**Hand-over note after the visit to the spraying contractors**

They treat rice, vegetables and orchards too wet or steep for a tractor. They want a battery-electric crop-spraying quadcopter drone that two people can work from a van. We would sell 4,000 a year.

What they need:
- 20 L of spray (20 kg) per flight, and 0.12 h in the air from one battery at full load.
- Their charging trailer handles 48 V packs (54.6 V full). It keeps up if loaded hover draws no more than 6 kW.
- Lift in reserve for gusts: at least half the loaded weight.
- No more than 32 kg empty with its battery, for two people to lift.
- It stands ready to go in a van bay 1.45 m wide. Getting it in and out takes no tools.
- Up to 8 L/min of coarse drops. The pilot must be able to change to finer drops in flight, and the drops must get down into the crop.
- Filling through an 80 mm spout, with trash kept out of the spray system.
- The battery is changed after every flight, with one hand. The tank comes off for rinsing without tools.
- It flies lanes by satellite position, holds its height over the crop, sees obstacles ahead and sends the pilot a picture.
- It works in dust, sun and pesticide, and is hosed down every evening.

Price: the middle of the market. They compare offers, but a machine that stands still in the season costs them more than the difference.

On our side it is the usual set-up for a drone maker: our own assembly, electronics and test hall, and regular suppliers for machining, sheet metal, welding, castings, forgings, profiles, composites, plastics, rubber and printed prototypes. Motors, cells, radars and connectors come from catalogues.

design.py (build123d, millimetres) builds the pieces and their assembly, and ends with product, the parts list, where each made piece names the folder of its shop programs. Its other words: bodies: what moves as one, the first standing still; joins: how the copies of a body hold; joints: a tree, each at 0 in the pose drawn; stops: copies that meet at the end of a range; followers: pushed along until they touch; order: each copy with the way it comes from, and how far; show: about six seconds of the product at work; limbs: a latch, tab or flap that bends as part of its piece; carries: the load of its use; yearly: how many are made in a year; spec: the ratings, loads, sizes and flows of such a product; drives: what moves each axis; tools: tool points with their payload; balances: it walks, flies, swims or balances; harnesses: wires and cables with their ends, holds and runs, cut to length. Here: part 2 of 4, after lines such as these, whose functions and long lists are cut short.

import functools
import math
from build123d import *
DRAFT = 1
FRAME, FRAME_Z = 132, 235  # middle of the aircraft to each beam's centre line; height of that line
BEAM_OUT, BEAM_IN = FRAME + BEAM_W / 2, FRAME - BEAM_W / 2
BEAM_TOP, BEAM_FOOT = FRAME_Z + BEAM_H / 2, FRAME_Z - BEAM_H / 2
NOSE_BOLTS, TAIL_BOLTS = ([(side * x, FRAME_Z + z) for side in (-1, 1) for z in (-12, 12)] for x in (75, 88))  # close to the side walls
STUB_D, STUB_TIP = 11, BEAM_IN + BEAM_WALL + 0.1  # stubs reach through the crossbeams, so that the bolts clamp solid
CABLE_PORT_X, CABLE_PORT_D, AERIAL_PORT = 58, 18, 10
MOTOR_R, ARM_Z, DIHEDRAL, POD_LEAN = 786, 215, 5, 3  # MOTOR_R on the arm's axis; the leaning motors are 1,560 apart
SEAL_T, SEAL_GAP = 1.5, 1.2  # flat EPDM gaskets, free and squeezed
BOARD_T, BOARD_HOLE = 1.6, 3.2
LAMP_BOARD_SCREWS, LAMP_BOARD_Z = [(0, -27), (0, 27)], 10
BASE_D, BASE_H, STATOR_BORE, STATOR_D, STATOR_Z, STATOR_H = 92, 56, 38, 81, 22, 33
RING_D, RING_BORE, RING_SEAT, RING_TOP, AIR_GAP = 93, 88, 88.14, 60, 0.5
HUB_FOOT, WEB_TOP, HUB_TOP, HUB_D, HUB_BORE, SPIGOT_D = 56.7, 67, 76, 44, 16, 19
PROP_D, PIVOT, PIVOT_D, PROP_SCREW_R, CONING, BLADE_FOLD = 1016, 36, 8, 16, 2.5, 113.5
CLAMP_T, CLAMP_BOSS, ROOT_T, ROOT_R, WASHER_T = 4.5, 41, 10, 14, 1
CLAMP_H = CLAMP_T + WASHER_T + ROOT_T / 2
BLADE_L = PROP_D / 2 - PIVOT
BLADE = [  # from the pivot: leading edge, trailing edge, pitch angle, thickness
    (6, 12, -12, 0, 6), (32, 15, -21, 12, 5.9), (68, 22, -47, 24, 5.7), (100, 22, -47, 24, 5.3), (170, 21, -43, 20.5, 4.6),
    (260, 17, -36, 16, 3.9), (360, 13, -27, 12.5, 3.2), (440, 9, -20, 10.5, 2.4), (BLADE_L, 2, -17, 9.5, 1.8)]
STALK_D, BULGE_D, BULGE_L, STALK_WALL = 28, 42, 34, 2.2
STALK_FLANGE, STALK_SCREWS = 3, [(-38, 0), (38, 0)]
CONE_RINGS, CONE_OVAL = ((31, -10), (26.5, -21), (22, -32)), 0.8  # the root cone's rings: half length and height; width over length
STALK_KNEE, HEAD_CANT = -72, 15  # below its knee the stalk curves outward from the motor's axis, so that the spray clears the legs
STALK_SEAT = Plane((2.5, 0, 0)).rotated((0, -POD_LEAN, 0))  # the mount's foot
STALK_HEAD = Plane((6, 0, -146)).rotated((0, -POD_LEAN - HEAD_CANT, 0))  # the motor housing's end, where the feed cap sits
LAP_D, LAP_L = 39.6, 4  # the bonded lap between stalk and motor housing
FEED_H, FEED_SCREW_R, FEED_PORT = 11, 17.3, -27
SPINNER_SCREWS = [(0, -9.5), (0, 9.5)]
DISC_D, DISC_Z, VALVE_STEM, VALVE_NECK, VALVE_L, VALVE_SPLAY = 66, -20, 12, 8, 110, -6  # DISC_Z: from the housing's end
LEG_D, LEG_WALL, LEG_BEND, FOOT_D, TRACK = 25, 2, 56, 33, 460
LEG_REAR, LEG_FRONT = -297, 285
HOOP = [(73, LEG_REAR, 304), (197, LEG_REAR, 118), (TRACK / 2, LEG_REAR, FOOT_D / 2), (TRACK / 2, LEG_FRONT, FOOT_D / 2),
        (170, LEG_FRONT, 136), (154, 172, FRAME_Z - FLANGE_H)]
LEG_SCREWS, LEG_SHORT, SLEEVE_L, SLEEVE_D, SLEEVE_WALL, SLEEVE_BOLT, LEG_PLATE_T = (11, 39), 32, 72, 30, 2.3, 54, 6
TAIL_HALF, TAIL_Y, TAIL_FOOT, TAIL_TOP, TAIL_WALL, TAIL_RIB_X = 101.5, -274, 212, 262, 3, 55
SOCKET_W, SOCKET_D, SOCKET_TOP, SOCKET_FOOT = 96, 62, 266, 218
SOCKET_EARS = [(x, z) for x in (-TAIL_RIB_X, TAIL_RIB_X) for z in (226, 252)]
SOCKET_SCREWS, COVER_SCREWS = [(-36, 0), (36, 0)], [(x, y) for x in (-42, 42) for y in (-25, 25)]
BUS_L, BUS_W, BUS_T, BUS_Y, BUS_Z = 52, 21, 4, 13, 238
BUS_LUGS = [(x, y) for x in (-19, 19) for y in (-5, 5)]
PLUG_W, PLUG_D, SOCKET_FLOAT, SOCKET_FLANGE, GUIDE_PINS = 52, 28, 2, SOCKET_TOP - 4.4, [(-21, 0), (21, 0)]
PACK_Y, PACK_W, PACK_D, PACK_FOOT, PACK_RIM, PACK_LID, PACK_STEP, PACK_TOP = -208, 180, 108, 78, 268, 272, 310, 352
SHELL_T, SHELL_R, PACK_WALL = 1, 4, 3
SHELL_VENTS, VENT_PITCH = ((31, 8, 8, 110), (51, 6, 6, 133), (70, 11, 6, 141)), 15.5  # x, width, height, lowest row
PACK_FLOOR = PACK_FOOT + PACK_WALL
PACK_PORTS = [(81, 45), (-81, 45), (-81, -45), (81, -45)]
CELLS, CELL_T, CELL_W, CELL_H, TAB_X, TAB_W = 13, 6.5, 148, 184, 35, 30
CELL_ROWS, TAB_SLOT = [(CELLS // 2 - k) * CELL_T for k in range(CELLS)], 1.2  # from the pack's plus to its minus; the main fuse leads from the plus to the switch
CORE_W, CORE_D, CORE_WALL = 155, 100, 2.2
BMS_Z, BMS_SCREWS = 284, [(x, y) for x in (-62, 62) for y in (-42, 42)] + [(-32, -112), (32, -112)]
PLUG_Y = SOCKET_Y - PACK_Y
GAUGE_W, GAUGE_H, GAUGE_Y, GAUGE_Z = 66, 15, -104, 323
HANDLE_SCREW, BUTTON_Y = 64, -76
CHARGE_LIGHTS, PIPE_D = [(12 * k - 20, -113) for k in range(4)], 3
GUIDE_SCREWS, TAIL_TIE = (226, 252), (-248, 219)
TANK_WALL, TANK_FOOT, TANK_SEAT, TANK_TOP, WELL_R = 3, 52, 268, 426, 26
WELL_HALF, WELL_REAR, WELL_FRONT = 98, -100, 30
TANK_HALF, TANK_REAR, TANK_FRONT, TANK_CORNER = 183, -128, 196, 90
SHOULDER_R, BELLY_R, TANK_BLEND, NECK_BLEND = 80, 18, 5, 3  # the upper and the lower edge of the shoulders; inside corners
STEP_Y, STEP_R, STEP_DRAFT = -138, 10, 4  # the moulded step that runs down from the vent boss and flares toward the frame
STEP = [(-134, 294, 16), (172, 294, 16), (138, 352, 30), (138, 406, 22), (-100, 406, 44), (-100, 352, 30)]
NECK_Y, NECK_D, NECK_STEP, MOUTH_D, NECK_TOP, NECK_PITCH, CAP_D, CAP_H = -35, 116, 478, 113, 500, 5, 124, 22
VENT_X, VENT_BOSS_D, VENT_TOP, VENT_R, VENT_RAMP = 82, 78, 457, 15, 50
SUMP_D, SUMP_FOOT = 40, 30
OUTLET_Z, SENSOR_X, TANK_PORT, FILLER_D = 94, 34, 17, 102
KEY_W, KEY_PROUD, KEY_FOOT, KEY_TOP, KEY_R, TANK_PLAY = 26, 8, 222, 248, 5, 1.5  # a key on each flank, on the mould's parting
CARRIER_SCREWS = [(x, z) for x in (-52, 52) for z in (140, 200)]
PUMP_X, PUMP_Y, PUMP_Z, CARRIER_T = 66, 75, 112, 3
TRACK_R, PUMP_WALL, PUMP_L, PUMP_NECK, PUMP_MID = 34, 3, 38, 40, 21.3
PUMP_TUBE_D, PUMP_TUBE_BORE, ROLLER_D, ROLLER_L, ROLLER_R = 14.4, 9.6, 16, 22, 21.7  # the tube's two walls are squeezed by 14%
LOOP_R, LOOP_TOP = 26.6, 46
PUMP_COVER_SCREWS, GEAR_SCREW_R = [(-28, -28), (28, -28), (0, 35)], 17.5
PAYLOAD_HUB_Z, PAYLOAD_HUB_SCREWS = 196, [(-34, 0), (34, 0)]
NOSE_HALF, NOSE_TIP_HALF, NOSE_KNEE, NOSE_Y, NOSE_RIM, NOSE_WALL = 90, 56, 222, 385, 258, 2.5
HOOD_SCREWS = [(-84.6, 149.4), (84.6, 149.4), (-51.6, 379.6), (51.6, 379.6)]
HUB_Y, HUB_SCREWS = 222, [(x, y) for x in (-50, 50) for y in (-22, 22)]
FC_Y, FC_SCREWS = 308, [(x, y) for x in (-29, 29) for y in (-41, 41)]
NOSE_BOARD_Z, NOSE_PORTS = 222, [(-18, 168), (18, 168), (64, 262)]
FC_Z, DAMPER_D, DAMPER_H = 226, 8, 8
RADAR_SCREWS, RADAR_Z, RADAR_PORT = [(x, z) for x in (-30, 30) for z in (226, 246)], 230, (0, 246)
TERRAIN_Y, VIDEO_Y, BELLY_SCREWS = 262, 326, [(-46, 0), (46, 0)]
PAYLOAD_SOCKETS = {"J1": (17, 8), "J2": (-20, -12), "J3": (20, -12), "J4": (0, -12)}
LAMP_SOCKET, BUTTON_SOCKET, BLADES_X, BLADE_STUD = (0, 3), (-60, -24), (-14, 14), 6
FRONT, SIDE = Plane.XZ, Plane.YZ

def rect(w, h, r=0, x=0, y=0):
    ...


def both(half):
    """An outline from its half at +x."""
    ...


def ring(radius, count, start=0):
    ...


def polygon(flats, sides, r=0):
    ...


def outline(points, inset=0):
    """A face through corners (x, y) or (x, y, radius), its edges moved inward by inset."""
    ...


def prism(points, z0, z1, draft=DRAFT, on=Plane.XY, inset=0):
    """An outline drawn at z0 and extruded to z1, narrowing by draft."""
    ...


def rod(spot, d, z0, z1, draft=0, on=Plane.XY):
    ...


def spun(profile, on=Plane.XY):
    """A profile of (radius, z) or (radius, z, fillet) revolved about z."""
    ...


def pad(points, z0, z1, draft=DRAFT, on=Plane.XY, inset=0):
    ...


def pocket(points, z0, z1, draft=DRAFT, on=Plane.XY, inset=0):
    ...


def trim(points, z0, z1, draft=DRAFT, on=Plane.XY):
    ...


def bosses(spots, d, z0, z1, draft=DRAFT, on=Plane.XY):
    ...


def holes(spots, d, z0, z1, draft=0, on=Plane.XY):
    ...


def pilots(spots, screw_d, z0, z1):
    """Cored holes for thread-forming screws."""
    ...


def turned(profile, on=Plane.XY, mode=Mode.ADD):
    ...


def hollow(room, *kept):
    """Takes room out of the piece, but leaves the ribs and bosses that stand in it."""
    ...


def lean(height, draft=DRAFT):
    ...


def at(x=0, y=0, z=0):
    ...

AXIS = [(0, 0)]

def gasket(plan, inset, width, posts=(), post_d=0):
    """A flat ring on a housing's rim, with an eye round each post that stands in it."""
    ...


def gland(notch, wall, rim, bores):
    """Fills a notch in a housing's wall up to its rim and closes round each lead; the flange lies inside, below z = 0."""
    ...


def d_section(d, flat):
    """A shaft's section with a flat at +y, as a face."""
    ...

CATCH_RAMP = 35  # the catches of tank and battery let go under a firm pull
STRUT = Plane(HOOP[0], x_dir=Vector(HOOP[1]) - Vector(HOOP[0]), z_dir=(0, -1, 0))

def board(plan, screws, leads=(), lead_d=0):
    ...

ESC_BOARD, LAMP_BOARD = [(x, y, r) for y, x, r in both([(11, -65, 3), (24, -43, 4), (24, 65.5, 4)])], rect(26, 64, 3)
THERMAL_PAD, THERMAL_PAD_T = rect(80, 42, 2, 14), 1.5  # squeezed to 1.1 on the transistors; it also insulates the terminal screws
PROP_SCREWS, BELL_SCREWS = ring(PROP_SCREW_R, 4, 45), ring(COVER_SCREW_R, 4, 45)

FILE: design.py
# ---------------------------------------------------------------- propeller

CLAMP_PLAN = both([(12, -23, 20), (PIVOT + 12, -10, 11), (PIVOT + 12, 10, 11), (12, 23, 20)])
PIVOTS = [(PIVOT, 0), (-PIVOT, 0)]


def make_propeller_clamp(forged=False):
    with BuildPart() as piece:
        pad(CLAMP_PLAN, -1, CLAMP_T + forged, 5)
        if forged:
            bosses(AXIS, CLAMP_BOSS + 2.2, CLAMP_T, CLAMP_H + 1, 5)
        else:
            split(bisect_by=Plane.XY)
            bosses(AXIS, CLAMP_BOSS, CLAMP_T, CLAMP_H, 0)
            holes(AXIS, SPIGOT_D, 0, CLAMP_H)
            holes(PROP_SCREWS, 4.3, 0, CLAMP_H)
            holes(PIVOTS, PIVOT_D, 0, CLAMP_H)
    return piece.part


def blade_row(x):
    """The blade's sizes at x, on a smooth curve through the listed ones."""
    rates = [[(v - u) / (b[0] - a[0]) for u, v in zip(a, b)] for a, b in zip(BLADE, BLADE[1:])]
    slopes = [rates[0], *([2 * p * q / (p + q) if p * q > 0 else 0 for p, q in zip(a, b)] for a, b in zip(rates, rates[1:])), rates[-1]]
    k = max(i for i, row in enumerate(BLADE[:-1]) if row[0] <= x)
    h = BLADE[k + 1][0] - BLADE[k][0]
    t = (x - BLADE[k][0]) / h
    return [(1 + 2 * t) * (1 - t) ** 2 * a + t * (1 - t) ** 2 * h * p + t * t * (3 - 2 * t) * b + t * t * (t - 1) * h * q
            for a, b, p, q in zip(BLADE[k], BLADE[k + 1], slopes[k], slopes[k + 1])]


def blade_chords(hand, count=20):
    """Leading edge, trailing edge and thickness at even steps; hand is 1 for a rotor that turns anticlockwise."""
    for k in range(count):
        x, lead, trail, pitch, thick = blade_row(BLADE[0][0] + (BLADE_L - BLADE[0][0]) * k / (count - 1))
        yield *(Vector(x, hand * y, lean(x - BLADE[0][0], CONING) + lean(y, pitch)) for y in (lead, trail)), thick


def aerofoil(lead, trail, thick):
    """A cambered section with a land of 0.8 at both edges."""
    shape = ((0, 0, 0), (0.04, 0.42, 0.15), (0.14, 0.82, 0.55), (0.32, 1, 0.95), (0.55, 0.82, 0.95), (0.8, 0.4, 0.55), (1, 0, 0))
    camber = max((lead - trail).length - 22, 0) * 0.045
    skins = [[lead + (trail - lead) * s + Vector(0, 0, camber * c + way * (0.4 + (thick / 2 - 0.4) * t)) for s, t, c in shape] for way in (1, -1)]
    top, under = (Edge.make_spline(points, parameters=[s ** 0.7 for s, _, _ in shape]) for points in skins)
    return Wire([top, Edge.make_line(skins[0][-1], skins[1][-1]), under, Edge.make_line(skins[1][0], skins[0][0])])


@functools.cache
def make_blade_ccw():
    # Blades are paired by their moment about the pivot, within 0.05 g m; the propeller is then balanced on an arbor, by tape under the lighter blade, not drawn
    with BuildPart() as piece:
        turned([(0, -ROOT_T / 2), (ROOT_R - 0.3, -ROOT_T / 2), (ROOT_R, -1.2), (ROOT_R, 1.2), (ROOT_R - 0.3, ROOT_T / 2), (0, ROOT_T / 2)])
        add(Solid.make_loft([aerofoil(*chord) for chord in blade_chords(1)]))
        for way in (-1, 1):
            holes(ring(9.2, 9), 4.2, way * ROOT_T / 2, way * 1.1, 2)  # coring
        holes(AXIS, PIVOT_D + 0.15, -ROOT_T, ROOT_T)
    return piece.part


def make_blade_cw():
    with BuildPart() as piece:
        add(make_blade_ccw())
        mirror(about=Plane.XZ, mode=Mode.REPLACE)
    return piece.part


# ---------------------------------------------------------------- atomizer

FEED_SCREWS, FEED_JET = ring(FEED_SCREW_R, 3), (-12.5, 0)
STALK_PLATE = both([(22, -26, 24), (43.6, -12, 8), (44, 0), (43.6, 12, 8), (22, 26, 24)])
KNEE_ROWS = ((0, -82, 4, 29), (-1.5, -91, 9, 33), (-3.5, -99, 14, 38.5), (-4.5, -106, 17, 41.5))  # x, z, cant and diameter along the curve
KNEE_ROOM = ((0, STALK_KNEE, 22.8), (-0.2, -84, 24.2), (-1.5, -95, 28), (-3.6, -107, 33.6), (-3.8, -130, 34.6))  # x, z and diameter


def root_cone(profile):
    return scale(spun(profile), (1, CONE_OVAL, 1), mode=Mode.PRIVATE).moved(Rot(0, -POD_LEAN, 0))


def hoops(rows, ruled=False):
    """A loft through circles (plane, diameter)."""
    return Solid.make_loft([Wire.make_circle(d / 2, Plane((0, 0, 0), x_dir=(0.6, 0.8, 0))).moved(plane.location) for plane, d in rows], ruled)


def stalk_rooms():
    """The cone's room and the neck's bore, which open upward, and the knee's room, which opens downward."""
    steps = [p for r, z in CONE_RINGS for p in ((r - 3.2, z + 5.2, 1), (r - 3.7, z - 1, 1))]
    return (root_cone([(0, 1), (steps[0][0] + 0.4, 1), *steps[1:], (8, -42), (0, -42)]), rod((0, 0), STALK_D - 2 * STALK_WALL + 0.2, 0, STALK_KNEE, 0.7),
            hoops([(at(x, 0, z), d) for x, z, d in KNEE_ROOM], True))


def make_atomizer_stalk():
    rings = [p for r, z in CONE_RINGS for p in ((r - 0.8, z + 4, 1), (r, z + 2, 1), (r, z - 2, 1.5))]
    flange = prism([(-27, 0), (-27, 0.5 - STALK_FLANGE), (0, -STALK_FLANGE), (27, 0.5 - STALK_FLANGE), (27, 0)], -50, 50, 0, SIDE)
    with BuildPart() as piece:
        add(flange.moved(STALK_SEAT.location))
        trim(STALK_PLATE, 10, -10, 0, at(*STALK_SEAT.origin))
        add(root_cone([(0, -1), (rings[0][0], -1), *rings, (10, -45), (0, -45)]))
        bosses(AXIS, STALK_D, -30, STALK_KNEE, 0)
        add(hoops([(at(z=STALK_KNEE), STALK_D), *((at(x, 0, z).rotated((0, -cant, 0)), d) for x, z, cant, d in KNEE_ROWS), (STALK_HEAD.offset(BULGE_L), BULGE_D)]))
        bosses(AXIS, LAP_D - 0.2, BULGE_L, BULGE_L - LAP_L, DRAFT, STALK_HEAD)
        for room in stalk_rooms():
            hollow(room)
        holes(STALK_SCREWS, 5, 0, -4, 4, STALK_SEAT)
    return piece.part


def make_atomizer_housing():
    """The sleeve round the disc's motor; z = 0 is its lower end."""
    with BuildPart() as piece:
        bosses(AXIS, BULGE_D, BULGE_L, 0, 0.6)
        hollow(rod((0, 0), BULGE_D - 2 * STALK_WALL, BULGE_L, 0, 0.6), *(rod(spot, 5.6, -1, 12, 0.6) for spot in FEED_SCREWS))
        holes(AXIS, LAP_D, BULGE_L, BULGE_L - LAP_L - 0.3, DRAFT)
        pilots(FEED_SCREWS, 2.2, 0, 10)
    return piece.part


def make_feed_cap(cast=False):
    """Carries the disc's motor, passes its 18 W to the liquid and the air, and leads the liquid from the side to the middle of the disc."""
    port = rect(20, 11, 2, FEED_PORT + 10)
    with BuildPart() as piece:
        bosses(AXIS, BULGE_D + 0.6, -FEED_H, 0, 1.5)
        pad(port, -FEED_H, 0, 1.5)
        hollow(rod((0, 0), BULGE_D - 3.6, -FEED_H, -2.5, 3), prism(port, 0, -FEED_H - 1, 3), *(rod(spot, 6.8, 0, -FEED_H - 1, 3) for spot in FEED_SCREWS))
        holes([(0, -FEED_H / 2)], 4.8, FEED_PORT - 1, -10.5, 1.5, SIDE)
        holes(AXIS, 8.5, 0, -2.5, 3)
        holes(SPINNER_SCREWS, 3.6, 0, -2.5, 3)
        if not cast:
            holes([(0, -FEED_H / 2)], 6, FEED_PORT - 1, FEED_PORT + VALVE_STEM + 1.5, on=SIDE)
            holes([FEED_JET], 4.5, -FEED_H, -FEED_H / 2)
            holes(FEED_SCREWS, 2.6, 0, -FEED_H)
    return piece.part


def make_atomizer_disc():
    r = DISC_D / 2
    with BuildPart() as piece:
        turned([(0, 0), (r - 6, 0), (r, 2), (r - 0.1, 3.4), (r - 6.3, 1.8), (5, 1.8, 1), (4.6, 11), (0, 11)])
        add([prism(rect(13, 1.2, 0, r - 7.5), 1.7, 5.5, 2, Plane.XY.rotated((0, 0, 15 * k))).cut(spun([(r - 7, 0), (r + 1, 0), (r + 1, 3)])).solid() for k in range(24)])
        loft([d_section(5.02, 2.01).moved(Pos(0, 0, 3)), d_section(5.2, 2.1).moved(Pos(0, 0, 11))], mode=Mode.SUBTRACT)
        holes(AXIS, 3.3, 0, 3)
    return piece.part


# ---------------------------------------------------------------- tail: drawn in the aircraft's frame

TAIL_PLAN = both([(TAIL_HALF - 1.5, TAIL_Y - 3), (TAIL_HALF, TAIL_Y + 0.5, 3), (TAIL_HALF, -BEAM_OUT - 4, 3), (TAIL_HALF - 6, 2 - BEAM_OUT)])
TAIL_BAY = both([(TAIL_HALF - TAIL_WALL, TAIL_Y + 2.5, 6), (TAIL_HALF - TAIL_WALL, -BEAM_OUT - 4.7, 9)])
HORN = HOOP[0][2] + 3
TAIL_SIDE = [(-BEAM_OUT, TAIL_FOOT), (-BEAM_OUT, TAIL_TOP), (PACK_Y - 24, TAIL_TOP, 10), (TAIL_Y + 10, HORN, 4), (TAIL_Y, HORN), (TAIL_Y, TAIL_FOOT)]
TAIL_NOTCH = both([(TAIL_RIB_X + 5, TAIL_TOP), (TAIL_RIB_X + 12, HORN + 1)])
LEG_BOSSES = [(side * p.X, p.Z) for side in (1, -1) for p in (STRUT.origin + STRUT.x_dir * s for s in LEG_SCREWS)]
LEG_SADDLE = [(4, -8.5, 2), (44, -8.5, 2), (44, 0.8, 2), (34, 8.5, 2), (4, 8.5, 2)]  # down the leg, and outward across it


def on_strut(points, side):
    (x, _, z), (dx, _, dz) = HOOP[0], STRUT.x_dir
    return [(side * (x + s * dx - t * dz), z + s * dz + t * dx, r) for s, t, r in points]


def tail_side(z):
    """The x of the bay's drafted side wall, inside."""
    return TAIL_HALF - TAIL_WALL - lean(z - TAIL_FOOT)


def make_tail_frame(cast=False):
    with BuildPart() as piece:
        pad(TAIL_PLAN, TAIL_FOOT, HORN + 1)
        trim(TAIL_SIDE, -150, 150, 0, SIDE)
        hollow(prism(TAIL_BAY, TAIL_FOOT, HORN + 1),  # ribs keep the battery 1 mm off, fore and aft
               *(prism(rect(7, 20, 2, x, PACK_Y + way * (PACK_D / 2 + 11)), TAIL_TOP, TAIL_FOOT - 1) for x in (-TAIL_RIB_X, TAIL_RIB_X) for way in (-1, 1)))
        pocket(TAIL_NOTCH, -PACK_Y, 300, 0, FRONT)
        bosses(LEG_BOSSES, 11, -TAIL_Y - 2, -LEG_REAR - 9, 2, FRONT)
        bosses(TAIL_BOLTS, STUB_D, BEAM_OUT, STUB_TIP, DRAFT, FRONT)
        for side in (-1, 1):
            pad(on_strut(LEG_SADDLE, side), -TAIL_Y, -LEG_REAR - 10.5, 2, FRONT)
            pocket(on_strut(rect(13, 9.5, 2, 25), side), -LEG_REAR - 10.5, -TAIL_Y + 0.5, 3, FRONT)
            way = Vector(side * STRUT.x_dir.X, 0, STRUT.x_dir.Z)
            holes(AXIS, LEG_D, -10, 60, on=Plane((side * HOOP[0][0], *HOOP[0][1:]), z_dir=way))
        holes(TAIL_BOLTS, 4.1, STUB_TIP, STUB_TIP + 17, DRAFT, FRONT)
        if cast:
            holes(LEG_BOSSES, 3.8, -LEG_REAR - 9, -TAIL_Y, 1.5, FRONT)
        else:
            holes(LEG_BOSSES, 5, -LEG_REAR, -TAIL_Y - 7, on=FRONT)
            holes(TAIL_BOLTS, 5, STUB_TIP, STUB_TIP + 12, on=FRONT)
            holes(SOCKET_EARS, 4, -TAIL_Y, -TAIL_Y - 14, on=FRONT)
            holes([(PACK_Y, z) for z in GUIDE_SCREWS], 3.3, -110, 110, on=SIDE)
            holes([TAIL_TIE], 5, -110, 110, on=SIDE)
    return piece.part


GUIDE_H, LATCH_H = PACK_RIM - TAIL_FOOT, PACK_STEP - TAIL_FOOT + 0.4


def make_battery_guide():
    """y runs up from the tail frame's foot, z toward the battery. The pack's rim stands on the runners; the leaf snaps over its step, and a pull at the handle cams it off."""
    with BuildPart() as piece:
        pad(both([(22, 2, 3), (22, GUIDE_H), (18, GUIDE_H + 0.1, 2), (18, LATCH_H + 22, 8)]), 0, 2.5)
        for x in (-20, -14, 14, 20):
            pad(rect(2.6, GUIDE_H - 6, 0, x, GUIDE_H / 2 + 3), 2, 6.6)
        bosses([(0, z - TAIL_FOOT) for z in GUIDE_SCREWS], 6.5, 2, 6.6)
        hook = prism([(LATCH_H - lean(1.2, CATCH_RAMP), 2), (LATCH_H + lean(2.6, CATCH_RAMP), 5.8), (LATCH_H + 3, 5.8), (LATCH_H + 13, 2)], -20, 20, 0, SIDE)
        add([(hook & prism(rect(3, 400, 0, x), 1, 7)).solid() for x in (-14, -7, 0, 7, 14)])
        holes([(0, z - TAIL_FOOT) for z in GUIDE_SCREWS], 2.3, 0, 7)
    return piece.part


SOCKET_PLAN = both([(SOCKET_W / 2, -SOCKET_D / 2, 7), (SOCKET_W / 2, SOCKET_D / 2 + 2)])
SOCKET_ROOM = rect(SOCKET_W - 5, SOCKET_D - 4.5, 4.5, 0, 0.25)
SOCKET_NOTCH, SOCKET_GLAND_X = both([(20, SOCKET_FOOT - 1), (19.4, 252, 3)]), SOCKET_W / 2 - 3.2
FEED_BORES, SUPPLY_BORE, HUB_LEAD = [(y, 234) for y in (-14.5, -6, 6, 14.5)], (0, 247.5), 4.6
PLUG_PLAN, SOCKET_BRIM = rect(PLUG_W, PLUG_D, 3), rect(84, 38, 8)


def make_socket_housing():
    """The origin is on the floor, under the socket's middle."""
    with BuildPart() as piece:
        pad(SOCKET_PLAN, SOCKET_FOOT, SOCKET_TOP)
        pad(rect(2 * TAIL_RIB_X + 13, 8, 0, 0, SOCKET_D / 2), SOCKET_FOOT, TAIL_TOP - 3)
        pocket(rect(200, 20, 0, 0, SOCKET_D / 2 + 10), SOCKET_FOOT, SOCKET_TOP, 0)
        hollow(prism(SOCKET_ROOM, SOCKET_FOOT, SOCKET_TOP - 3),
               *(prism(rect(9, 9, 3, x + math.copysign(1.2, x), y + math.copysign(1.2, y)), SOCKET_TOP, SOCKET_FOOT - 1, 0.6) for x, y in COVER_SCREWS))
        pocket(PLUG_PLAN, SOCKET_TOP - 3, SOCKET_TOP, inset=-SOCKET_FLOAT)
        pocket(SOCKET_NOTCH, -SOCKET_W, SOCKET_W, 0, SIDE)  # the arms' leads go out on both sides
        holes(SOCKET_SCREWS, 4 + 2 * SOCKET_FLOAT, SOCKET_TOP - 3, SOCKET_TOP)
        pilots(COVER_SCREWS, 2.9, SOCKET_FOOT, SOCKET_FOOT + 18)
        holes(COVER_SCREWS, 5, SOCKET_TOP, SOCKET_FOOT + 20.5, DRAFT)
        holes(SOCKET_EARS, 4.5, -SOCKET_D / 2, 5 - SOCKET_D / 2, on=FRONT)
    return piece.part


def make_socket_gland():
    return gland(SOCKET_NOTCH, 3, SOCKET_FOOT, ((FEED_BORES, 6.3), ([SUPPLY_BORE], HUB_LEAD)))


def make_socket_seal():
    """Foam between the floating socket and the housing's roof, squeezed to 1.4."""
    with BuildPart() as piece:
        pad(SOCKET_BRIM, 0, 2, 0)
        pocket(PLUG_PLAN, 0, 2, 0)
        holes(SOCKET_SCREWS, 4, 0, 2)
    return piece.part


COVER_PLAN = both([(SOCKET_W / 2, -SOCKET_D / 2, 7), (SOCKET_W / 2, SOCKET_D / 2 - 0.3, 2)])


def make_socket_gasket():
    return gasket(COVER_PLAN, 0, 3, COVER_SCREWS, 6.4)


def make_socket_cover():
    with BuildPart() as piece:
        pad(COVER_PLAN, 0, -2.5)
        pad(rect(74, 54, 8), -2, -9, 20)
        pocket(rect(74, 54, 8), 0, -6.5, 20, inset=1.9)
        bosses(COVER_SCREWS, 6, 0, SEAL_GAP)
        holes(COVER_SCREWS, 3.4, SEAL_GAP, -2.5, DRAFT)
    return piece.part


BUS_PLAN = rect(BUS_L, BUS_W, 3)


def make_bus_bar():
    with BuildPart() as piece:
        pad(BUS_PLAN, 0, BUS_T, 0)
        holes(AXIS, 5.5, 0, BUS_T)
        holes(BUS_LUGS, 4, 0, BUS_T)
    return piece.part


# ---------------------------------------------------------------- battery: the origin is on the floor, under the cells' middle

SHELL_HOLES = [(side * x, z0 + VENT_PITCH * k, w, h) for x, w, h, z0 in SHELL_VENTS for side in (-1, 1) for k in range(int((PACK_RIM - 14 - z0) / VENT_PITCH) + 1)]
PACK_PLAN = rect(PACK_W, PACK_D, SHELL_R + SHELL_T)
HEAD_PLAN = both([(SOCKET_W / 2, PLUG_Y - SOCKET_D / 2, 7), (SOCKET_W / 2, -57, 3), (94, -57, 6), (94, 57, 6)])
CROWN_PLAN = both([(37, GAUGE_Y, 4), (44, GAUGE_Y + 8, 4), (44, -52, 3), (66, -52, 4), (75, -38, 3), (88, -32, 4), (88, 32, 4), (75, 38, 3), (66, 52, 4)])
CORE_SECTION = both([(x, way * y, r) for way in (-1, 1) for x, y, r in [(85.5, CORE_D / 2, 4), (85.5, 40.5, 4), (CORE_W / 2, 40.5, 1)][::-way]])
CORE_ROOM = rect(CORE_W - 2 * CORE_WALL, CORE_D - 2 * CORE_WALL, 1)
BMS_BOARD = both([(44, -118, 5), (44, -50, 2), (68, -50, 3), (68, 50, 3)])
SWITCH_Y = -65
SWITCH_PAD, SEAL_SEAT = rect(70, 30, 4, 0, SWITCH_Y), 5


def make_battery_shell():
    with BuildPart() as piece:
        pad(PACK_PLAN, PACK_FLOOR, PACK_LID, 0)
        pocket(PACK_PLAN, PACK_FLOOR, PACK_LID, 0, inset=SHELL_T)
        split(bisect_by=FRONT.offset(0.5))
        add([prism(rect(w, h, h / 2, x, z), 0, PACK_D, 0, FRONT) if w > h else rod((x, z), w, 0, PACK_D, 0, FRONT) for x, z, w, h in SHELL_HOLES], mode=Mode.SUBTRACT)
    return piece.part


def make_battery_core():
    with BuildPart() as piece:
        pad(CORE_SECTION, PACK_FLOOR, PACK_LID, 0)
        pocket(CORE_ROOM, PACK_FLOOR, PACK_LID, 0)
        holes(PACK_PORTS, 3.3, PACK_FLOOR, PACK_LID)
        holes(PACK_PORTS, 4, PACK_FLOOR, PACK_FLOOR + 14)
        holes(PACK_PORTS, 4, PACK_LID, PACK_LID - 14)
    return piece.part


def make_battery_base():
    with BuildPart() as piece:
        pad(PACK_PLAN, PACK_FLOOR, PACK_FOOT, 3)
        for way in (-1, 1):  # tongues behind the shell
            pad(rect(160, 2, 0.5, 0, way * (PACK_D / 2 - SHELL_T - 1.2)), PACK_FLOOR, PACK_FLOOR + 6)
            pad(rect(2, 70, 0.5, way * (PACK_W / 2 - SHELL_T - 1.2)), PACK_FLOOR, PACK_FLOOR + 6)
            holes([(way * 82, y) for y in (-18, 0, 18)], 6, PACK_FLOOR, PACK_FOOT, DRAFT)  # cooling water drains here
        holes(PACK_PORTS, 4.5, PACK_FLOOR, PACK_FOOT)
    return piece.part


BUMPER_T = 3.5


def make_battery_bumper():
    """The origin is on its screw, under the base; the pack's corner is at +x +y."""
    edge = PACK_W / 2 - PACK_PORTS[0][0]
    with BuildPart() as piece:
        pad([(-17, -17, 3), (edge + BUMPER_T, -17, 2), (edge + BUMPER_T, edge + BUMPER_T, 9), (-17, edge + BUMPER_T, 2)], -BUMPER_T, 30)
        pocket(rect(60, 60, SHELL_R + SHELL_T, edge + 0.4 - 30, edge + 0.4 - 30), 30, 0, 0.6)
        for on in (FRONT, SIDE):
            pocket([(-18, 12), (-5, 31), (-18, 31)], -20, 20, 0, on)
        holes(AXIS, 4.5, 0, -BUMPER_T, DRAFT)
    return piece.part


def make_battery_lid(cast=False):
    """Also the heat sink of the pack's switch: its raised seat leads 12 W into the core."""
    top, seat = PACK_LID + PACK_WALL, BMS_Z - THERMAL_PAD_T + 0.3
    with BuildPart() as piece:
        pad(HEAD_PLAN, PACK_LID, top, 3, inset=3)
        pad(HEAD_PLAN, top, top + 4, 2, inset=SEAL_SEAT)
        pocket([(x, y, r + 1.5) for x, y, r in HEAD_PLAN], top + 4, top, 3, inset=SEAL_SEAT + 1.7)
        pad(SWITCH_PAD, top, seat + 0.5, 3, inset=-2)
        pocket(SWITCH_PAD, seat + 0.5, seat, 3, inset=-0.15)
        pocket(SWITCH_PAD, PACK_LID, seat - PACK_WALL, 3, inset=0.8)
        bosses(BMS_SCREWS, 7, top, BMS_Z, 2)
        for x in (-TAB_X, TAB_X):
            pocket(rect(TAB_W + 8, 2 * CELL_ROWS[0] + 8, 2, x), PACK_LID, top, 3)
        pocket(rect(PLUG_W, PLUG_D, 3, 0, PLUG_Y), top, PACK_LID, 3, inset=-0.25)
        holes(PACK_PORTS, 4.8, PACK_LID, top, 3)
        if not cast:
            holes(BMS_SCREWS, 3, BMS_Z, BMS_Z - 7.5)
    return piece.part


def make_switch_pad():
    with BuildPart() as piece:
        pad(SWITCH_PAD, 0, THERMAL_PAD_T, 0)
    return piece.part


def make_head_seal():
    """Lies round the lid's rim; the head slides over it and squeezes it by a sixth."""
    with BuildPart() as piece:
        pad(HEAD_PLAN, 0, 3, 0, inset=2.1)
        pocket(HEAD_PLAN, 0, 3, 0, inset=SEAL_SEAT + 0.1)
    return piece.part


GRIP_PLAN, HANDLE_PLAN, HANDLE_Z = rect(108, 76, 12), rect(144, 24, 5), PACK_TOP - 11
GAUGE = Plane((0, GAUGE_Y + lean(GAUGE_Z - PACK_STEP, 3), GAUGE_Z), x_dir=(1, 0, 0), z_dir=(0, -1, lean(1, 3)))
GAUGE_WINDOW = rect(GAUGE_W - 4, GAUGE_H - 4, 2)

def make_battery_head():
    w, screws = 2.5, [(-HANDLE_SCREW, 0), (HANDLE_SCREW, 0)]
    with BuildPart() as piece:
        pad(HEAD_PLAN, PACK_RIM, PACK_STEP, 0.6)
        pad(CROWN_PLAN, PACK_STEP, PACK_TOP, 3)
        chamfer(piece.edges().group_by(Axis.Z)[-1], 1.2)
        pocket(GRIP_PLAN, PACK_TOP, PACK_STEP + 4, 3)
        pocket(HANDLE_PLAN, PACK_TOP, HANDLE_Z, 2, inset=-0.6)
        hollow(prism(HEAD_PLAN, PACK_RIM, PACK_STEP - w, 0.6, inset=w).fuse(prism(CROWN_PLAN, PACK_STEP - w, PACK_TOP - w, 1.5, inset=w)),
               prism(GRIP_PLAN, PACK_TOP, PACK_STEP + 4 - w, 3, inset=-w), prism(HANDLE_PLAN, PACK_TOP, HANDLE_Z - w, 2, inset=-0.6 - w),
               *(rod(spot, 9, HANDLE_Z, HANDLE_Z - 13, DRAFT) for spot in screws),
               *(rod(spot, 10, PACK_STEP, PACK_LID + PACK_WALL, 0.6) for spot in PACK_PORTS))
        holes(PACK_PORTS, 5.2, PACK_STEP, PACK_LID, 0.6)
        holes(screws, 3.3, HANDLE_Z, HANDLE_Z - 11)
        holes([(0, BUTTON_Y)], 12.2, PACK_TOP - w, PACK_TOP)
        holes(CHARGE_LIGHTS, PIPE_D, PACK_STEP - w, PACK_STEP)
        pocket(GAUGE_WINDOW, 1, -4, 2, GAUGE)
    return piece.part


def make_battery_handle():
    screws = [(-HANDLE_SCREW, 0), (HANDLE_SCREW, 0)]
    with BuildPart() as piece:
        pad(HANDLE_PLAN, 0, 11, 2)
        fillet(piece.edges().group_by(Axis.Z)[-1], 3)
        hollow(prism(HANDLE_PLAN, 0, 8, 2, inset=2.8), prism(rect(150, 2.2), 9, -1), *(rod(spot, 14, 9, -1, DRAFT) for spot in screws))
        holes(screws, 9.2, 11, 3, DRAFT)
        holes(screws, 4.6, 0, 3)
    return piece.part


def make_gauge_lens():
    # It is not lit: the charge lights show through light pipes just behind it
    with BuildPart() as piece:
        pad(rect(GAUGE_W, GAUGE_H, 3), 0, 1.2, 5)
        pad(rect(GAUGE_W - 4.4, GAUGE_H - 4.4, 2), 0, -1.8, 3)
    return piece.part


def make_bms_board():
    """The cells' tabs come up through plated slots and are soldered from above."""
    with BuildPart() as piece:
        add(board(BMS_BOARD, BMS_SCREWS, [(x, PLUG_Y) for x in BLADES_X], BLADE_STUD))
        add([prism(rect(TAB_W + TAB_SLOT, TAB_SLOT, TAB_SLOT / 2, x, y), 0, BOARD_T, 0) for x in (-TAB_X, TAB_X) for y in CELL_ROWS], mode=Mode.SUBTRACT)
    return piece.part


CELL_PAD, EDGE_PAD = rect(CELL_W - 2, CELL_H - 2, 3), rect(CELLS * CELL_T, CELL_H, 1)
CELL_PAD_T = 6  # the two pads let the stack swell by 7.5, or 9%


def make_edge_pad():
    with BuildPart() as piece:
        pad(EDGE_PAD, 0, 2, 0)
    return piece.part


def make_cell_pad():
    with BuildPart() as piece:
        pad(CELL_PAD, 0, CELL_PAD_T, 0)
    return piece.part


# ---------------------------------------------------------------- tank: drawn in the aircraft's frame

THREAD_H, THREAD_FOOT, THREAD_PLAY, THREAD_TURNS = 2.2, NECK_TOP - 11.5, 0.5, 1.5
THREAD_START, TANK_INSERT_L = 20, 9
TANK_INSERT = [(0, -TANK_INSERT_L), (6, -TANK_INSERT_L, 3), (6, 0, 5), (11.5, 0), (11.5, 1), (0, 1)]


def helix(section, radius, z, turns):
    """A section (radius, height) swept up the filler's thread."""
    face = outline([(radius + r, z + h) for r, h in section]).moved(FRONT.location)
    return Solid.sweep(face, Edge.make_helix(NECK_PITCH, turns * NECK_PITCH, radius, (0, 0, z)), is_frenet=True).moved(Rot(0, 0, THREAD_START))


def cushion(plan, z0, z1, radii, inset, draft=0, on=Plane.XY):
    """An extrusion with the edges of both ends rounded by radii, and all its faces moved inward by inset."""
    way = math.copysign(1, z1 - z0)
    with BuildPart() as block:
        pad(plan, z0 + way * inset, z1 - way * inset, draft, inset=inset)
        for end, r in zip((0, -1), radii):
            if r:
                fillet(block.edges().group_by(lambda e: way * e.center().Z)[end], r - inset)
    return block.part.moved(on.location)


def blended(body, feature, radius):
    """Adds a feature to the body that is being built, with a fillet where they meet."""
    skins = [body.part.shell(), feature.shell()]
    add(feature)
    seam = [e for e in body.edges(Select.LAST) if all(skin.distance_to(e @ 0.5) < 1e-3 for skin in skins)]
    fillet([e for e in body.edges() if e in seam], radius)


def vent_boss(wall):
    """Its back runs down onto the step."""
    r, foot = VENT_BOSS_D / 2, STEP[3][1] - 14
    side = [(NECK_Y + r, foot - 30, VENT_R + 1), (NECK_Y + r, VENT_TOP, VENT_R + 4), (NECK_Y - r + 6, VENT_TOP, 2 * VENT_R),
            (NECK_Y - r + 6 - lean(VENT_TOP - foot, 90 - VENT_RAMP), foot, VENT_R + 1), (NECK_Y - r - 40, foot - 30, VENT_R + 1)]
    return cushion(side, VENT_X - r - 10, VENT_X + r, (VENT_R, VENT_R), wall, on=SIDE)


@functools.cache
def tank_body(wall=0):
    """The tank's outside or, with a wall, its room."""
    blend, neck, mouth = TANK_BLEND + wall, NECK_D / 2 - wall, MOUTH_D / 2 - wall
    shoulders = both([(TANK_HALF, TANK_REAR, TANK_CORNER), (TANK_HALF, TANK_FRONT, TANK_CORNER)])
    well = both([(WELL_HALF, WELL_REAR, WELL_R + 4), (WELL_HALF, WELL_FRONT, WELL_R + 4)])
    key = rect(KEY_W, KEY_TOP - KEY_FOOT, KEY_R + 1, NECK_Y, (KEY_FOOT + KEY_TOP) / 2)
    filler = [(0, TANK_TOP - SHOULDER_R), (neck, TANK_TOP - SHOULDER_R), (neck, NECK_STEP), (mouth, NECK_STEP + 4), (mouth, NECK_TOP - wall, 2.2 if wall else 1), (0, NECK_TOP - wall)]
    with BuildPart() as body:
        add(cushion(shoulders, TANK_SEAT, TANK_TOP, (BELLY_R, SHOULDER_R), wall))
        blended(body, cushion(STEP, -STEP_Y, -NECK_Y, (STEP_R, 0), wall, -STEP_DRAFT, FRONT), blend)
        blended(body, cushion(well, TANK_FOOT, TANK_SEAT + BELLY_R, (WELL_R, 0), wall), blend)
        blended(body, spun([(0, SUMP_FOOT + wall), (SUMP_D / 2 - wall, SUMP_FOOT + wall, 12 - wall), (SUMP_D / 2 - wall, OUTLET_Z), (0, OUTLET_Z)], at(0, NECK_Y)), blend)
        blended(body, cushion(key, -WELL_HALF - KEY_PROUD, WELL_HALF + KEY_PROUD, (KEY_R, KEY_R), wall, on=SIDE), blend - TANK_BLEND / 2)
        blended(body, vent_boss(wall), blend)
        blended(body, spun(filler, at(0, NECK_Y).rotated((0, 0, 120))), NECK_BLEND + wall)
    return body.part


def tank_thread():
    """A buttress thread whose flat flank faces down."""
    return helix(((-0.5, -1), (THREAD_H, -0.6), (THREAD_H, 0.6), (-0.5, 1.9)), MOUTH_D / 2, THREAD_FOOT, THREAD_TURNS).moved(Pos(0, NECK_Y, 0))


def insert_seats(profile=TANK_INSERT):
    """Four threaded bosses are spin-welded into blind dimples, so that no screw pierces the wetted wall."""
    return [spun(profile, Plane((x, WELL_FRONT, z), z_dir=(0, 1, 0))) for x, z in CARRIER_SCREWS]


def make_tank():
    w = TANK_WALL
    with BuildPart() as piece:
        add(tank_body())
        hollow(tank_body(w))
        add(tank_thread())
        holes([(0, NECK_Y)], FILLER_D, NECK_TOP - 5, NECK_TOP + 1)
        holes([(VENT_X, NECK_Y)], TANK_PORT, VENT_TOP - 5, VENT_TOP + 1)
        holes([(0, OUTLET_Z), (SENSOR_X, OUTLET_Z)], TANK_PORT, -WELL_FRONT - 1, 5 - WELL_FRONT, on=FRONT)
        add(insert_seats([(0, -TANK_INSERT_L - w), (6 + w, -TANK_INSERT_L - w, 3 + w), (6 + w, -w, 5 - w), (13, -w), (13, -1), (0, -1)]))
        add(insert_seats(), mode=Mode.SUBTRACT)
    return piece.part


CAP_BORE, CAP_TOP, LUGS, LUG_L, LUG_H = MOUTH_D + 2 * THREAD_PLAY, 2.6, 6, 28, 2
GASKET_D, GASKET_T, GASKET_SQUEEZE, STRAINER_RIM = CAP_BORE, 2, 0.3, 1
STRAINER_D, STRAINER_Z = 100, NECK_TOP + GASKET_T - GASKET_SQUEEZE
NECK_GASKET_BORE = STRAINER_D - 0.4
CAP_Z = STRAINER_Z + STRAINER_RIM + GASKET_T - GASKET_SQUEEZE
CAP_SKIRT, SKIRT_BORE = 3 - CAP_H, CAP_BORE + 2 * THREAD_H + 0.2
THREAD_RISE = math.degrees(math.atan(NECK_PITCH / math.pi / (CAP_BORE + THREAD_H)))
LUG_FLANKS = [Plane(Rot(0, 0, THREAD_START + 360 * turns) * Pos(0, 0, THREAD_FOOT - CAP_Z - 0.9 + NECK_PITCH * turns) * Rot(THREAD_RISE, 0, 0))
              for turns in ((k + 2) / LUGS for k in range(LUGS))]


def cap_windows():
    """One through the crown over each lug, outside the gasket: the mould's blades pass here to form the lugs' upper flanks."""
    a, b = CAP_BORE / 2 - 0.3, SKIRT_BORE / 2 + 0.4
    band = spun([(a, CAP_SKIRT), (b, CAP_SKIRT), (b + 0.25, CAP_TOP + 1), (a - 0.25, CAP_TOP + 1)])
    return [(band & prism(rect(30, LUG_L + 1, 0, a), 0, CAP_H + 5, -3, flank)).solid() for flank in LUG_FLANKS]


def make_tank_cap():
    """z = 0 is the face that bears on the gasket. The thread is one turn, broken into six lugs that overlap the neck's by 1.7."""
    r, bore, skirt = CAP_D / 2, CAP_BORE / 2, SKIRT_BORE / 2
    band = spun([(bore + 0.1, CAP_SKIRT), (skirt + 1, CAP_SKIRT), (skirt + 1, 0), (bore - 0.1, 0)])
    with BuildPart() as piece:
        turned([(0, 0), (bore - 0.14, 0), (bore - 0.1, -GASKET_T), (skirt, -GASKET_T), (skirt + 0.2, CAP_SKIRT + 0.6), (skirt + 0.8, CAP_SKIRT),
                (r, CAP_SKIRT), (r - 0.25, CAP_TOP, 1.5), (0, CAP_TOP)])
        add([(band & prism(rect(30, LUG_L, 0, bore), 0, -LUG_H, 30, flank)).solid() for flank in LUG_FLANKS])
        add(cap_windows(), mode=Mode.SUBTRACT)
        add([prism(rect(2.4, 2.8, 0.8, r - 0.1), CAP_SKIRT, -1, DRAFT, Plane.XY.rotated((0, 0, 22.5 * k + turn))) for k in range(16) for turn in (0, 6)])
    return piece.part


def make_neck_gasket():
    with BuildPart() as piece:
        bosses(AXIS, MOUTH_D, 0, GASKET_T, 0)
        holes(AXIS, NECK_GASKET_BORE, 0, GASKET_T)
    return piece.part


def make_cap_gasket():
    with BuildPart() as piece:
        bosses(AXIS, GASKET_D, 0, GASKET_T, 0)
        holes(AXIS, STRAINER_D, 0, GASKET_T)
    return piece.part


# ---------------------------------------------------------------- pumps: z runs outward along the shaft, y up

CARRIER_Y, CARRIER_FOOT, CARRIER_TOP, CARRIER_EAR, CARRIER_R = WELL_FRONT + 1, PUMP_Z - 18, 222, 20, 3
GEAR_SCREWS = ring(GEAR_SCREW_R, 4, 45)


def make_pump_carrier():
    """Drawn in the aircraft's frame."""
    t, r, tip = CARRIER_T, CARRIER_R, PUMP_Y + CARRIER_EAR
    with BuildPart() as piece:
        pad(both([(PUMP_X, CARRIER_Y, r + t), (PUMP_X, tip), (PUMP_X - t, tip), (PUMP_X - t, CARRIER_Y + t, r)]), CARRIER_FOOT, PUMP_Z + CARRIER_EAR, 0)
        pad(both([(PUMP_X - 7, PUMP_Z), (PUMP_X - 7, CARRIER_TOP, 6)]), -CARRIER_Y, -CARRIER_Y - t, 0, FRONT)
        pocket(rect(94, 40, 4, 0, CARRIER_FOOT), 0, -40, 0, FRONT)  # room for the outlet and the level sensor
        pocket(rect(60, 16.2, 8.1, PUMP_Y + 21.9, PUMP_Z), -100, 100, 0, SIDE)
        holes([(PUMP_Y + y, PUMP_Z + z) for y, z in GEAR_SCREWS], 3.4, -100, 100, on=SIDE)
        holes(CARRIER_SCREWS, 5.5, 0, -40, on=FRONT)
        holes([(x, PAYLOAD_HUB_Z + z) for x, z in PAYLOAD_HUB_SCREWS], 3, 0, -40, on=FRONT)
    return piece.part


PUMP_PLAN = both([(TRACK_R + PUMP_WALL, -TRACK_R - PUMP_WALL, TRACK_R + PUMP_WALL - 0.1), (TRACK_R + PUMP_WALL, PUMP_NECK, 1)])


PUMP_ROOM = both([(TRACK_R, -TRACK_R, TRACK_R - 0.1), (TRACK_R, PUMP_NECK + 5)])
PUMP_WEDGE = rect(2 * LOOP_R - PUMP_TUBE_D + 1, 10, 1, 0, PUMP_NECK + 2)


def make_pump_housing():
    with BuildPart() as piece:
        pad(PUMP_PLAN, PUMP_L, 0, 0.6)
        bosses(PUMP_COVER_SCREWS[:2], 8, PUMP_L, PUMP_L - 12)
        hollow(prism(PUMP_ROOM, PUMP_L, PUMP_WALL, 0.6),
               prism(PUMP_WEDGE, 0, PUMP_L + 1, 0.6),  # pinches both ends of the tube against the walls
               rod(PUMP_COVER_SCREWS[2], 6.6, 0, PUMP_L + 1, 0.6))
        holes(AXIS, 16.2, PUMP_WALL, 0)
        holes(GEAR_SCREWS, 3.4, PUMP_WALL, 0)
        holes(PUMP_COVER_SCREWS, 2.3, PUMP_L, PUMP_L - 10)
    return piece.part


def make_pump_cover():
    with BuildPart() as piece:
        pad(PUMP_PLAN, 0, 2.5, 3)
        bosses(PUMP_COVER_SCREWS[:2], 8, 0, 2.5, 3)
        turned([(28, 0), (28.1, -2), (29.9, -2), (30, 0)])
        holes(PUMP_COVER_SCREWS, 3.3, 0, 2.5)
    return piece.part


ROLLERS, CHEEK_Z, CHEEK_T = ring(ROLLER_R, 3, -90), ROLLER_L / 2 + 0.8, 4


def make_pump_rotor_half():
    """Two of these meet at z = 0 and carry the rollers' axles."""
    with BuildPart() as piece:
        bosses(AXIS, 54, CHEEK_Z, CHEEK_Z + CHEEK_T, 2)
        bosses(AXIS, 15, CHEEK_Z, 0)
        loft([d_section(8.2, 3.1), *(d_section(7.96, 2.98).moved(Pos(0, 0, CHEEK_Z + CHEEK_T - z)) for z in (7.5, 0))], ruled=True, mode=Mode.SUBTRACT)
        holes(ROLLERS, 5.96, CHEEK_Z, CHEEK_Z + CHEEK_T)
    return piece.part


PAYLOAD_HUB_PLAN, PAYLOAD_BOARD, PAYLOAD_BOARD_Z, PAYLOAD_HUB_H = rect(84, 48, 5), rect(78, 42, 3), 5, 13


def make_payload_hub_tray():
    with BuildPart() as piece:
        pad(PAYLOAD_HUB_PLAN, PAYLOAD_BOARD_Z, 0)
        hollow(prism(PAYLOAD_HUB_PLAN, PAYLOAD_BOARD_Z, 2, inset=2), *(rod(spot, 7, 1, 7, DRAFT) for spot in PAYLOAD_HUB_SCREWS))
        holes(PAYLOAD_HUB_SCREWS, 3.5, PAYLOAD_BOARD_Z, 0, DRAFT)
    return piece.part


def make_payload_hub_gasket():
    return gasket(PAYLOAD_HUB_PLAN, 0, 2)


def make_payload_hub_lid():
    inlet, *outlets = PAYLOAD_SOCKETS.values()
    with BuildPart() as piece:
        pad(PAYLOAD_HUB_PLAN, PAYLOAD_BOARD_Z + SEAL_GAP, PAYLOAD_HUB_H)
        hollow(prism(PAYLOAD_HUB_PLAN, PAYLOAD_BOARD_Z, PAYLOAD_HUB_H - 2, inset=2),
               *(rod(spot, 7, PAYLOAD_HUB_H, PAYLOAD_BOARD_Z + BOARD_T, DRAFT) for spot in PAYLOAD_HUB_SCREWS))
        holes([inlet], 12.2, PAYLOAD_HUB_H - 2, PAYLOAD_HUB_H)  # M12 and M8 sockets to IEC 61076-2; their sealing collars bear under the lid
        holes(outlets, 8.2, PAYLOAD_HUB_H - 2, PAYLOAD_HUB_H)
        holes(PAYLOAD_HUB_SCREWS, 3.6, PAYLOAD_BOARD_Z, PAYLOAD_HUB_H, DRAFT)
    return piece.part


def make_payload_board():
    return board(PAYLOAD_BOARD, PAYLOAD_HUB_SCREWS)


# ---------------------------------------------------------------- nose: drawn in the aircraft's frame

NOSE_PLAN = both([(NOSE_HALF, BEAM_OUT, 5), (NOSE_HALF, NOSE_KNEE, 60), (NOSE_TIP_HALF, NOSE_Y, 5)])
HUB_BOARD, FC_BOARD, FC_PLAN = rect(110, 54, 3), rect(66, 90, 3), rect(73, 97, 6)
FC_ROOF, NOSE_PAD = 9, 5.2


def make_nose_frame():
    floor = BEAM_FOOT + NOSE_WALL
    posts, feet = [(x, HUB_Y + y) for x, y in HUB_SCREWS], [(x, FC_Y + y) for x, y in FC_SCREWS]
    with BuildPart() as piece:
        pad(NOSE_PLAN, NOSE_RIM, BEAM_FOOT, 1.5)
        fillet(piece.edges().group_by(Axis.Z)[0], 2)
        for y, half, way in ((BEAM_OUT, NOSE_HALF - 6, 1), (NOSE_Y, NOSE_TIP_HALF - 14, -1)):  # upright faces for the crossbeam and the radar
            pad(rect(2 * half, 40, 4, 0, FRAME_Z + 1), -y - 2 * way, -y, 30, FRONT)
        hollow(prism(NOSE_PLAN, NOSE_RIM, floor, 1.5, inset=NOSE_WALL),
               *(rod(spot, 6.8, BEAM_FOOT, NOSE_BOARD_Z, DRAFT) for spot in posts), *(rod(spot, DAMPER_D, BEAM_FOOT, FC_Z - DAMPER_H, DRAFT) for spot in feet),
               *(prism(rect(12, 12, 3.5, x + math.copysign(2.2, x), y + math.copysign(2.2, y - NOSE_KNEE)), BEAM_FOOT, NOSE_RIM + 1, 0.6) for x, y in HOOD_SCREWS),
               prism(rect(73, 97, 6, 0, FC_Y), BEAM_FOOT, NOSE_BOARD_Z).cut(prism(rect(69, 93, 4, 0, FC_Y), NOSE_BOARD_Z, BEAM_FOOT)),
               *(prism(rect(2, 112, 0, x, BEAM_OUT + 56), BEAM_FOOT, floor + 4) for x in (-42, 0, 42)),
               *(prism(rect(22, 2 * NOSE_PAD, 1, side * (NOSE_HALF - 11), BEAM_OUT), BEAM_FOOT, NOSE_RIM + 1, 0.6) for side in (-1, 1)),
               *(prism(rect(2.6, 8, 0.8, x + way * 5.3, BEAM_OUT + NOSE_PAD), BEAM_FOOT, NOSE_RIM - 6, 0.6)  # these keep the nuts from turning
                 for x, _ in NOSE_BOLTS[::2] for way in (-1, 1)))
        bosses(NOSE_BOLTS, STUB_D, -BEAM_OUT - 2, -STUB_TIP, 0.6, FRONT)
        pilots(posts, 2.9, NOSE_BOARD_Z, floor - 0.5)
        holes(feet, 4, FC_Z - DAMPER_H, floor)
        pilots(HOOD_SCREWS, 2.9, NOSE_RIM, NOSE_RIM - 20)
        holes(HOOD_SCREWS, 3.6, BEAM_FOOT, NOSE_RIM - 22, 0.6)
        holes(NOSE_PORTS, 14, floor, BEAM_FOOT, DRAFT)
        holes([(x, y) for x, _ in BELLY_SCREWS for y in (TERRAIN_Y, VIDEO_Y)], 4.5, floor, BEAM_FOOT)
        holes(NOSE_BOLTS, 6, -STUB_TIP, -BEAM_OUT - NOSE_PAD, 0.6, FRONT)
        holes([(-CABLE_PORT_X, FRAME_Z), (CABLE_PORT_X, FRAME_Z)], CABLE_PORT_D, -BEAM_OUT, -BEAM_OUT - 5, DRAFT, FRONT)
        holes(RADAR_SCREWS, 4.6, -NOSE_Y, 5 - NOSE_Y, DRAFT, FRONT)
        holes([RADAR_PORT], 14, -NOSE_Y, 5 - NOSE_Y, DRAFT, FRONT)
    return piece.part


HOOD_DECK, HOOD_TOP, HOOD_LEAN, HOOD_R = NOSE_RIM + 5, NOSE_RIM + 50, 18, 10
HOOD_CROWN = both([(77, 210, 30), (45, 364, 30)])
HOOD_FALL = 8  # the roof drops toward the radar


def hood_crown(wall):
    with BuildPart() as crown:
        pad(HOOD_CROWN, HOOD_DECK - 1 - wall, HOOD_TOP + 1, HOOD_LEAN, inset=0.7 * wall)
        split(bisect_by=Plane((0, HOOD_CROWN[0][1] + 20, HOOD_TOP - wall), z_dir=(0, lean(1, HOOD_FALL), 1)), keep=Keep.BOTTOM)
        fillet(crown.faces().sort_by(Axis.Z)[-1].edges(), HOOD_R - wall)
    return crown.part


def make_hood_gasket():
    return gasket(NOSE_PLAN, 0, NOSE_WALL, HOOD_SCREWS, 6.4)


def make_nose_hood():
    with BuildPart() as piece:
        pad(NOSE_PLAN, NOSE_RIM + SEAL_GAP, HOOD_DECK, 1.5)
        add(hood_crown(0))
        hollow(prism(NOSE_PLAN, NOSE_RIM, HOOD_DECK - NOSE_WALL, 3, inset=NOSE_WALL), *(rod(spot, 7, HOOD_DECK, NOSE_RIM - 1, DRAFT) for spot in HOOD_SCREWS))
        hollow(hood_crown(NOSE_WALL))
        bosses(HOOD_SCREWS, 6, NOSE_RIM + SEAL_GAP, NOSE_RIM)
        holes(HOOD_SCREWS, 3.3, NOSE_RIM, HOOD_DECK)
    return piece.part


def make_flight_controller_case():
    with BuildPart() as piece:
        pad(FC_PLAN, 0, FC_ROOF, 3)
        add([prism(rect(2.4, 66, 1, 5.5 * k, 11), FC_ROOF - 1, FC_ROOF + 7, 2) for k in range(-4, 5)])
        hollow(prism(FC_PLAN, 0, FC_ROOF - 2.2, 3, inset=2.2), *(rod(spot, 7, FC_ROOF, BOARD_T, 3) for spot in FC_SCREWS))
        pocket(rect(48, 17, 3, 0, -35), FC_ROOF - 2.2, FC_ROOF, 3)  # the plugs stand through it
        holes(FC_SCREWS, 3.8, BOARD_T, FC_ROOF, 2)
    return piece.part


def make_hub_board():
    return board(HUB_BOARD, HUB_SCREWS)


def make_flight_board():
    return board(FC_BOARD, FC_SCREWS)


def make_lamp_board():
    return board(LAMP_BOARD, LAMP_BOARD_SCREWS)


# ---------------------------------------------------------------- bought parts

HEADS = {"ISO4762": {2.5: (4.5, 2.5, 2), 3: (5.5, 3, 2.5), 4: (7, 4, 3), 5: (8.5, 5, 4)}, "ISO7380": {3: (5.7, 1.65, 2), 4: (7.6, 2.2, 2.5), 5: (9.5, 2.75, 3)}}
WIDE_WASHER = (5.3, 15, 1.2)  # DIN 9021 M5
NUTS = {4: (7, 3.2, 5), 5: (8, 4.7, 6.2), 6: (10, 5.2, 7)}


@functools.cache
def screw(name):
    kind, size = name.split()
    d, length = map(float, size.lstrip("M").split("x"))
    head, high, key = HEADS[kind][d] if kind in HEADS else (1.9 * d, 0.83 * d, 0.6 * d)
    tip = [(0.1 * d, -length), (d / 2, 0.8 * d - length)] if kind == "TAPPING" else [(0.38 * d, -length), (d / 2, 0.12 * d - length)]
    crown = {"ISO4762": ((1, 0.9), (0.9, 1)), "ISO7380": ((1, 0.15), (0.9, 0.4), (0.45, 1)), "TAPPING": ((1, 0.58), (0.65, 1))}[kind]
    with BuildPart() as piece:
        turned([(0, -length), *tip, (d / 2, 0), (head / 2, 0), *((head / 2 * r, high * z) for r, z in crown), (0, high)])
        pocket(polygon(key, 6), high, 0.45 * high, 0)
    return piece.part


@functools.cache
def locknut(d):
    flats, hexagon, high = NUTS[d]
    with BuildPart() as piece:
        pad(polygon(flats, 6), 0, hexagon, 0)
        turned([(0, hexagon), (0.47 * flats, hexagon), (0.4 * flats, high), (0, high)])
        holes(AXIS, d, 0, high)
    return piece.part


def fastener(name):
    return locknut(int(name[-1])) if name.startswith("ISO10511") else screw(name)


def round_part(*profile):
    with BuildPart() as piece:
        turned(list(profile))
    return piece.part


def washer(bore, d, t):
    return round_part((bore / 2, 0), (d / 2, 0), (d / 2, t), (bore / 2, t))


def grommet(bore, hole, wall, lip=2):
    a, b, c = bore / 2, hole / 2, hole / 2 + lip
    return round_part((a, -1.5), (c, -1.5), (c, 0), (b, 0), (b, wall), (c, wall), (c, wall + 1.5), (a, wall + 1.5))


def heat_set_insert(d, length):
    return round_part((d / 2, -length), (d / 2 + 0.5, -length), (d / 2 + 0.5, 0), (d / 2, 0))


def blanking_plug(d):
    return round_part((0, -2), (d / 2 - 0.3, -2), (d / 2 + 0.15, -1.2), (d / 2 + 0.15, 3), (d / 2 + 0.8, 3), (d / 2 + 0.8, 4), (0, 4))


ROUND_SOCKET_TOP = PAYLOAD_HUB_H + 8


def round_socket(d):
    foot, collar = PAYLOAD_BOARD_Z + BOARD_T, PAYLOAD_HUB_H - 2
    return round_part((0, foot), (d / 2 + 2, foot), (d / 2 + 2, collar), (d / 2, collar), (d / 2, ROUND_SOCKET_TOP, 0.5), (0, ROUND_SOCKET_TOP))


def make_damper():
    r = DAMPER_D / 2
    return round_part((0, -4), (1.5, -4), (1.5, 0), (r, 0), (r, DAMPER_H), (1.5, DAMPER_H), (1.5, DAMPER_H - 4), (0, DAMPER_H - 4))


SOCKET_SHOULDER = SOCKET_TOP - SOCKET_FLANGE


def make_socket_screw():
    with BuildPart() as piece:
        turned([(0, -SOCKET_SHOULDER - 5), (1.5, -SOCKET_SHOULDER - 5, 0.4), (1.5, -SOCKET_SHOULDER), (2, -SOCKET_SHOULDER), (2, 0), (6.5, 0), (6.5, 2, 1), (0, 2)])
        pocket(polygon(2, 6), 2, 0, 0)
    return piece.part


def make_tank_insert():
    with BuildPart() as piece:
        turned(TANK_INSERT)  # drawn in one with its steel insert
        holes(AXIS, 5, 1, 1 - TANK_INSERT_L)
    return piece.part


def make_stator():
    top = STATOR_Z + STATOR_H
    with BuildPart() as piece:
        bosses(AXIS, STATOR_D, STATOR_Z, top, 0)
        holes(AXIS, STATOR_BORE, STATOR_Z, top)
        add([prism([(24, -0.3), (42, -0.8), (42, 0.8), (24, 0.3)], STATOR_Z, top, 0, Plane.XY.rotated((0, 0, 7.5 + 15 * k))) for k in range(24)], mode=Mode.SUBTRACT)
        add([prism([(25, -2.6), (38, -4), (38, 4), (25, 2.6)], STATOR_Z - 4, top + 4, 0, Plane.XY.rotated((0, 0, 15 * k))) for k in range(24)])
    return piece.part


def make_magnet_ring():
    inner = STATOR_D / 2 + AIR_GAP
    with BuildPart() as piece:
        turned([(RING_BORE / 2, STATOR_Z - 1), (RING_D / 2, STATOR_Z - 1), (RING_D / 2, RING_TOP), (RING_BORE / 2, RING_TOP)])
        add([prism(rect(4, 7.6, 0, inner + 2), STATOR_Z, STATOR_Z + STATOR_H, 0, Plane.XY.rotated((0, 0, 360 * k / 28))) for k in range(28)])
    return piece.part


def make_circlip():
    with BuildPart() as piece:
        add(washer(14.3, 19.6, 1))
        pocket(rect(10, 2, 0, 10), 0, 1, 0)
    return piece.part


SHOULDER_L, BOLT_TIP = 20, -31  # ISO 7379


def make_blade_bolt():
    """The shoulder is 1 mm shorter than the clamp, so the locknut sets the blade's friction."""
    with BuildPart() as piece:
        turned([(0, BOLT_TIP), (2.4, BOLT_TIP), (3, BOLT_TIP + 0.6), (3, -SHOULDER_L), (3.5, -SHOULDER_L), (3.98, 0.5 - SHOULDER_L), (3.98, 0),
                (6.5, 0), (6.5, 5), (6, 5.5), (0, 5.5)])
        pocket(polygon(4, 6), 5.5, 2.2, 0)
    return piece.part


SPINNER_D, SPINNER_L = 28, 34
DISC_SEAT = DISC_Z + 3
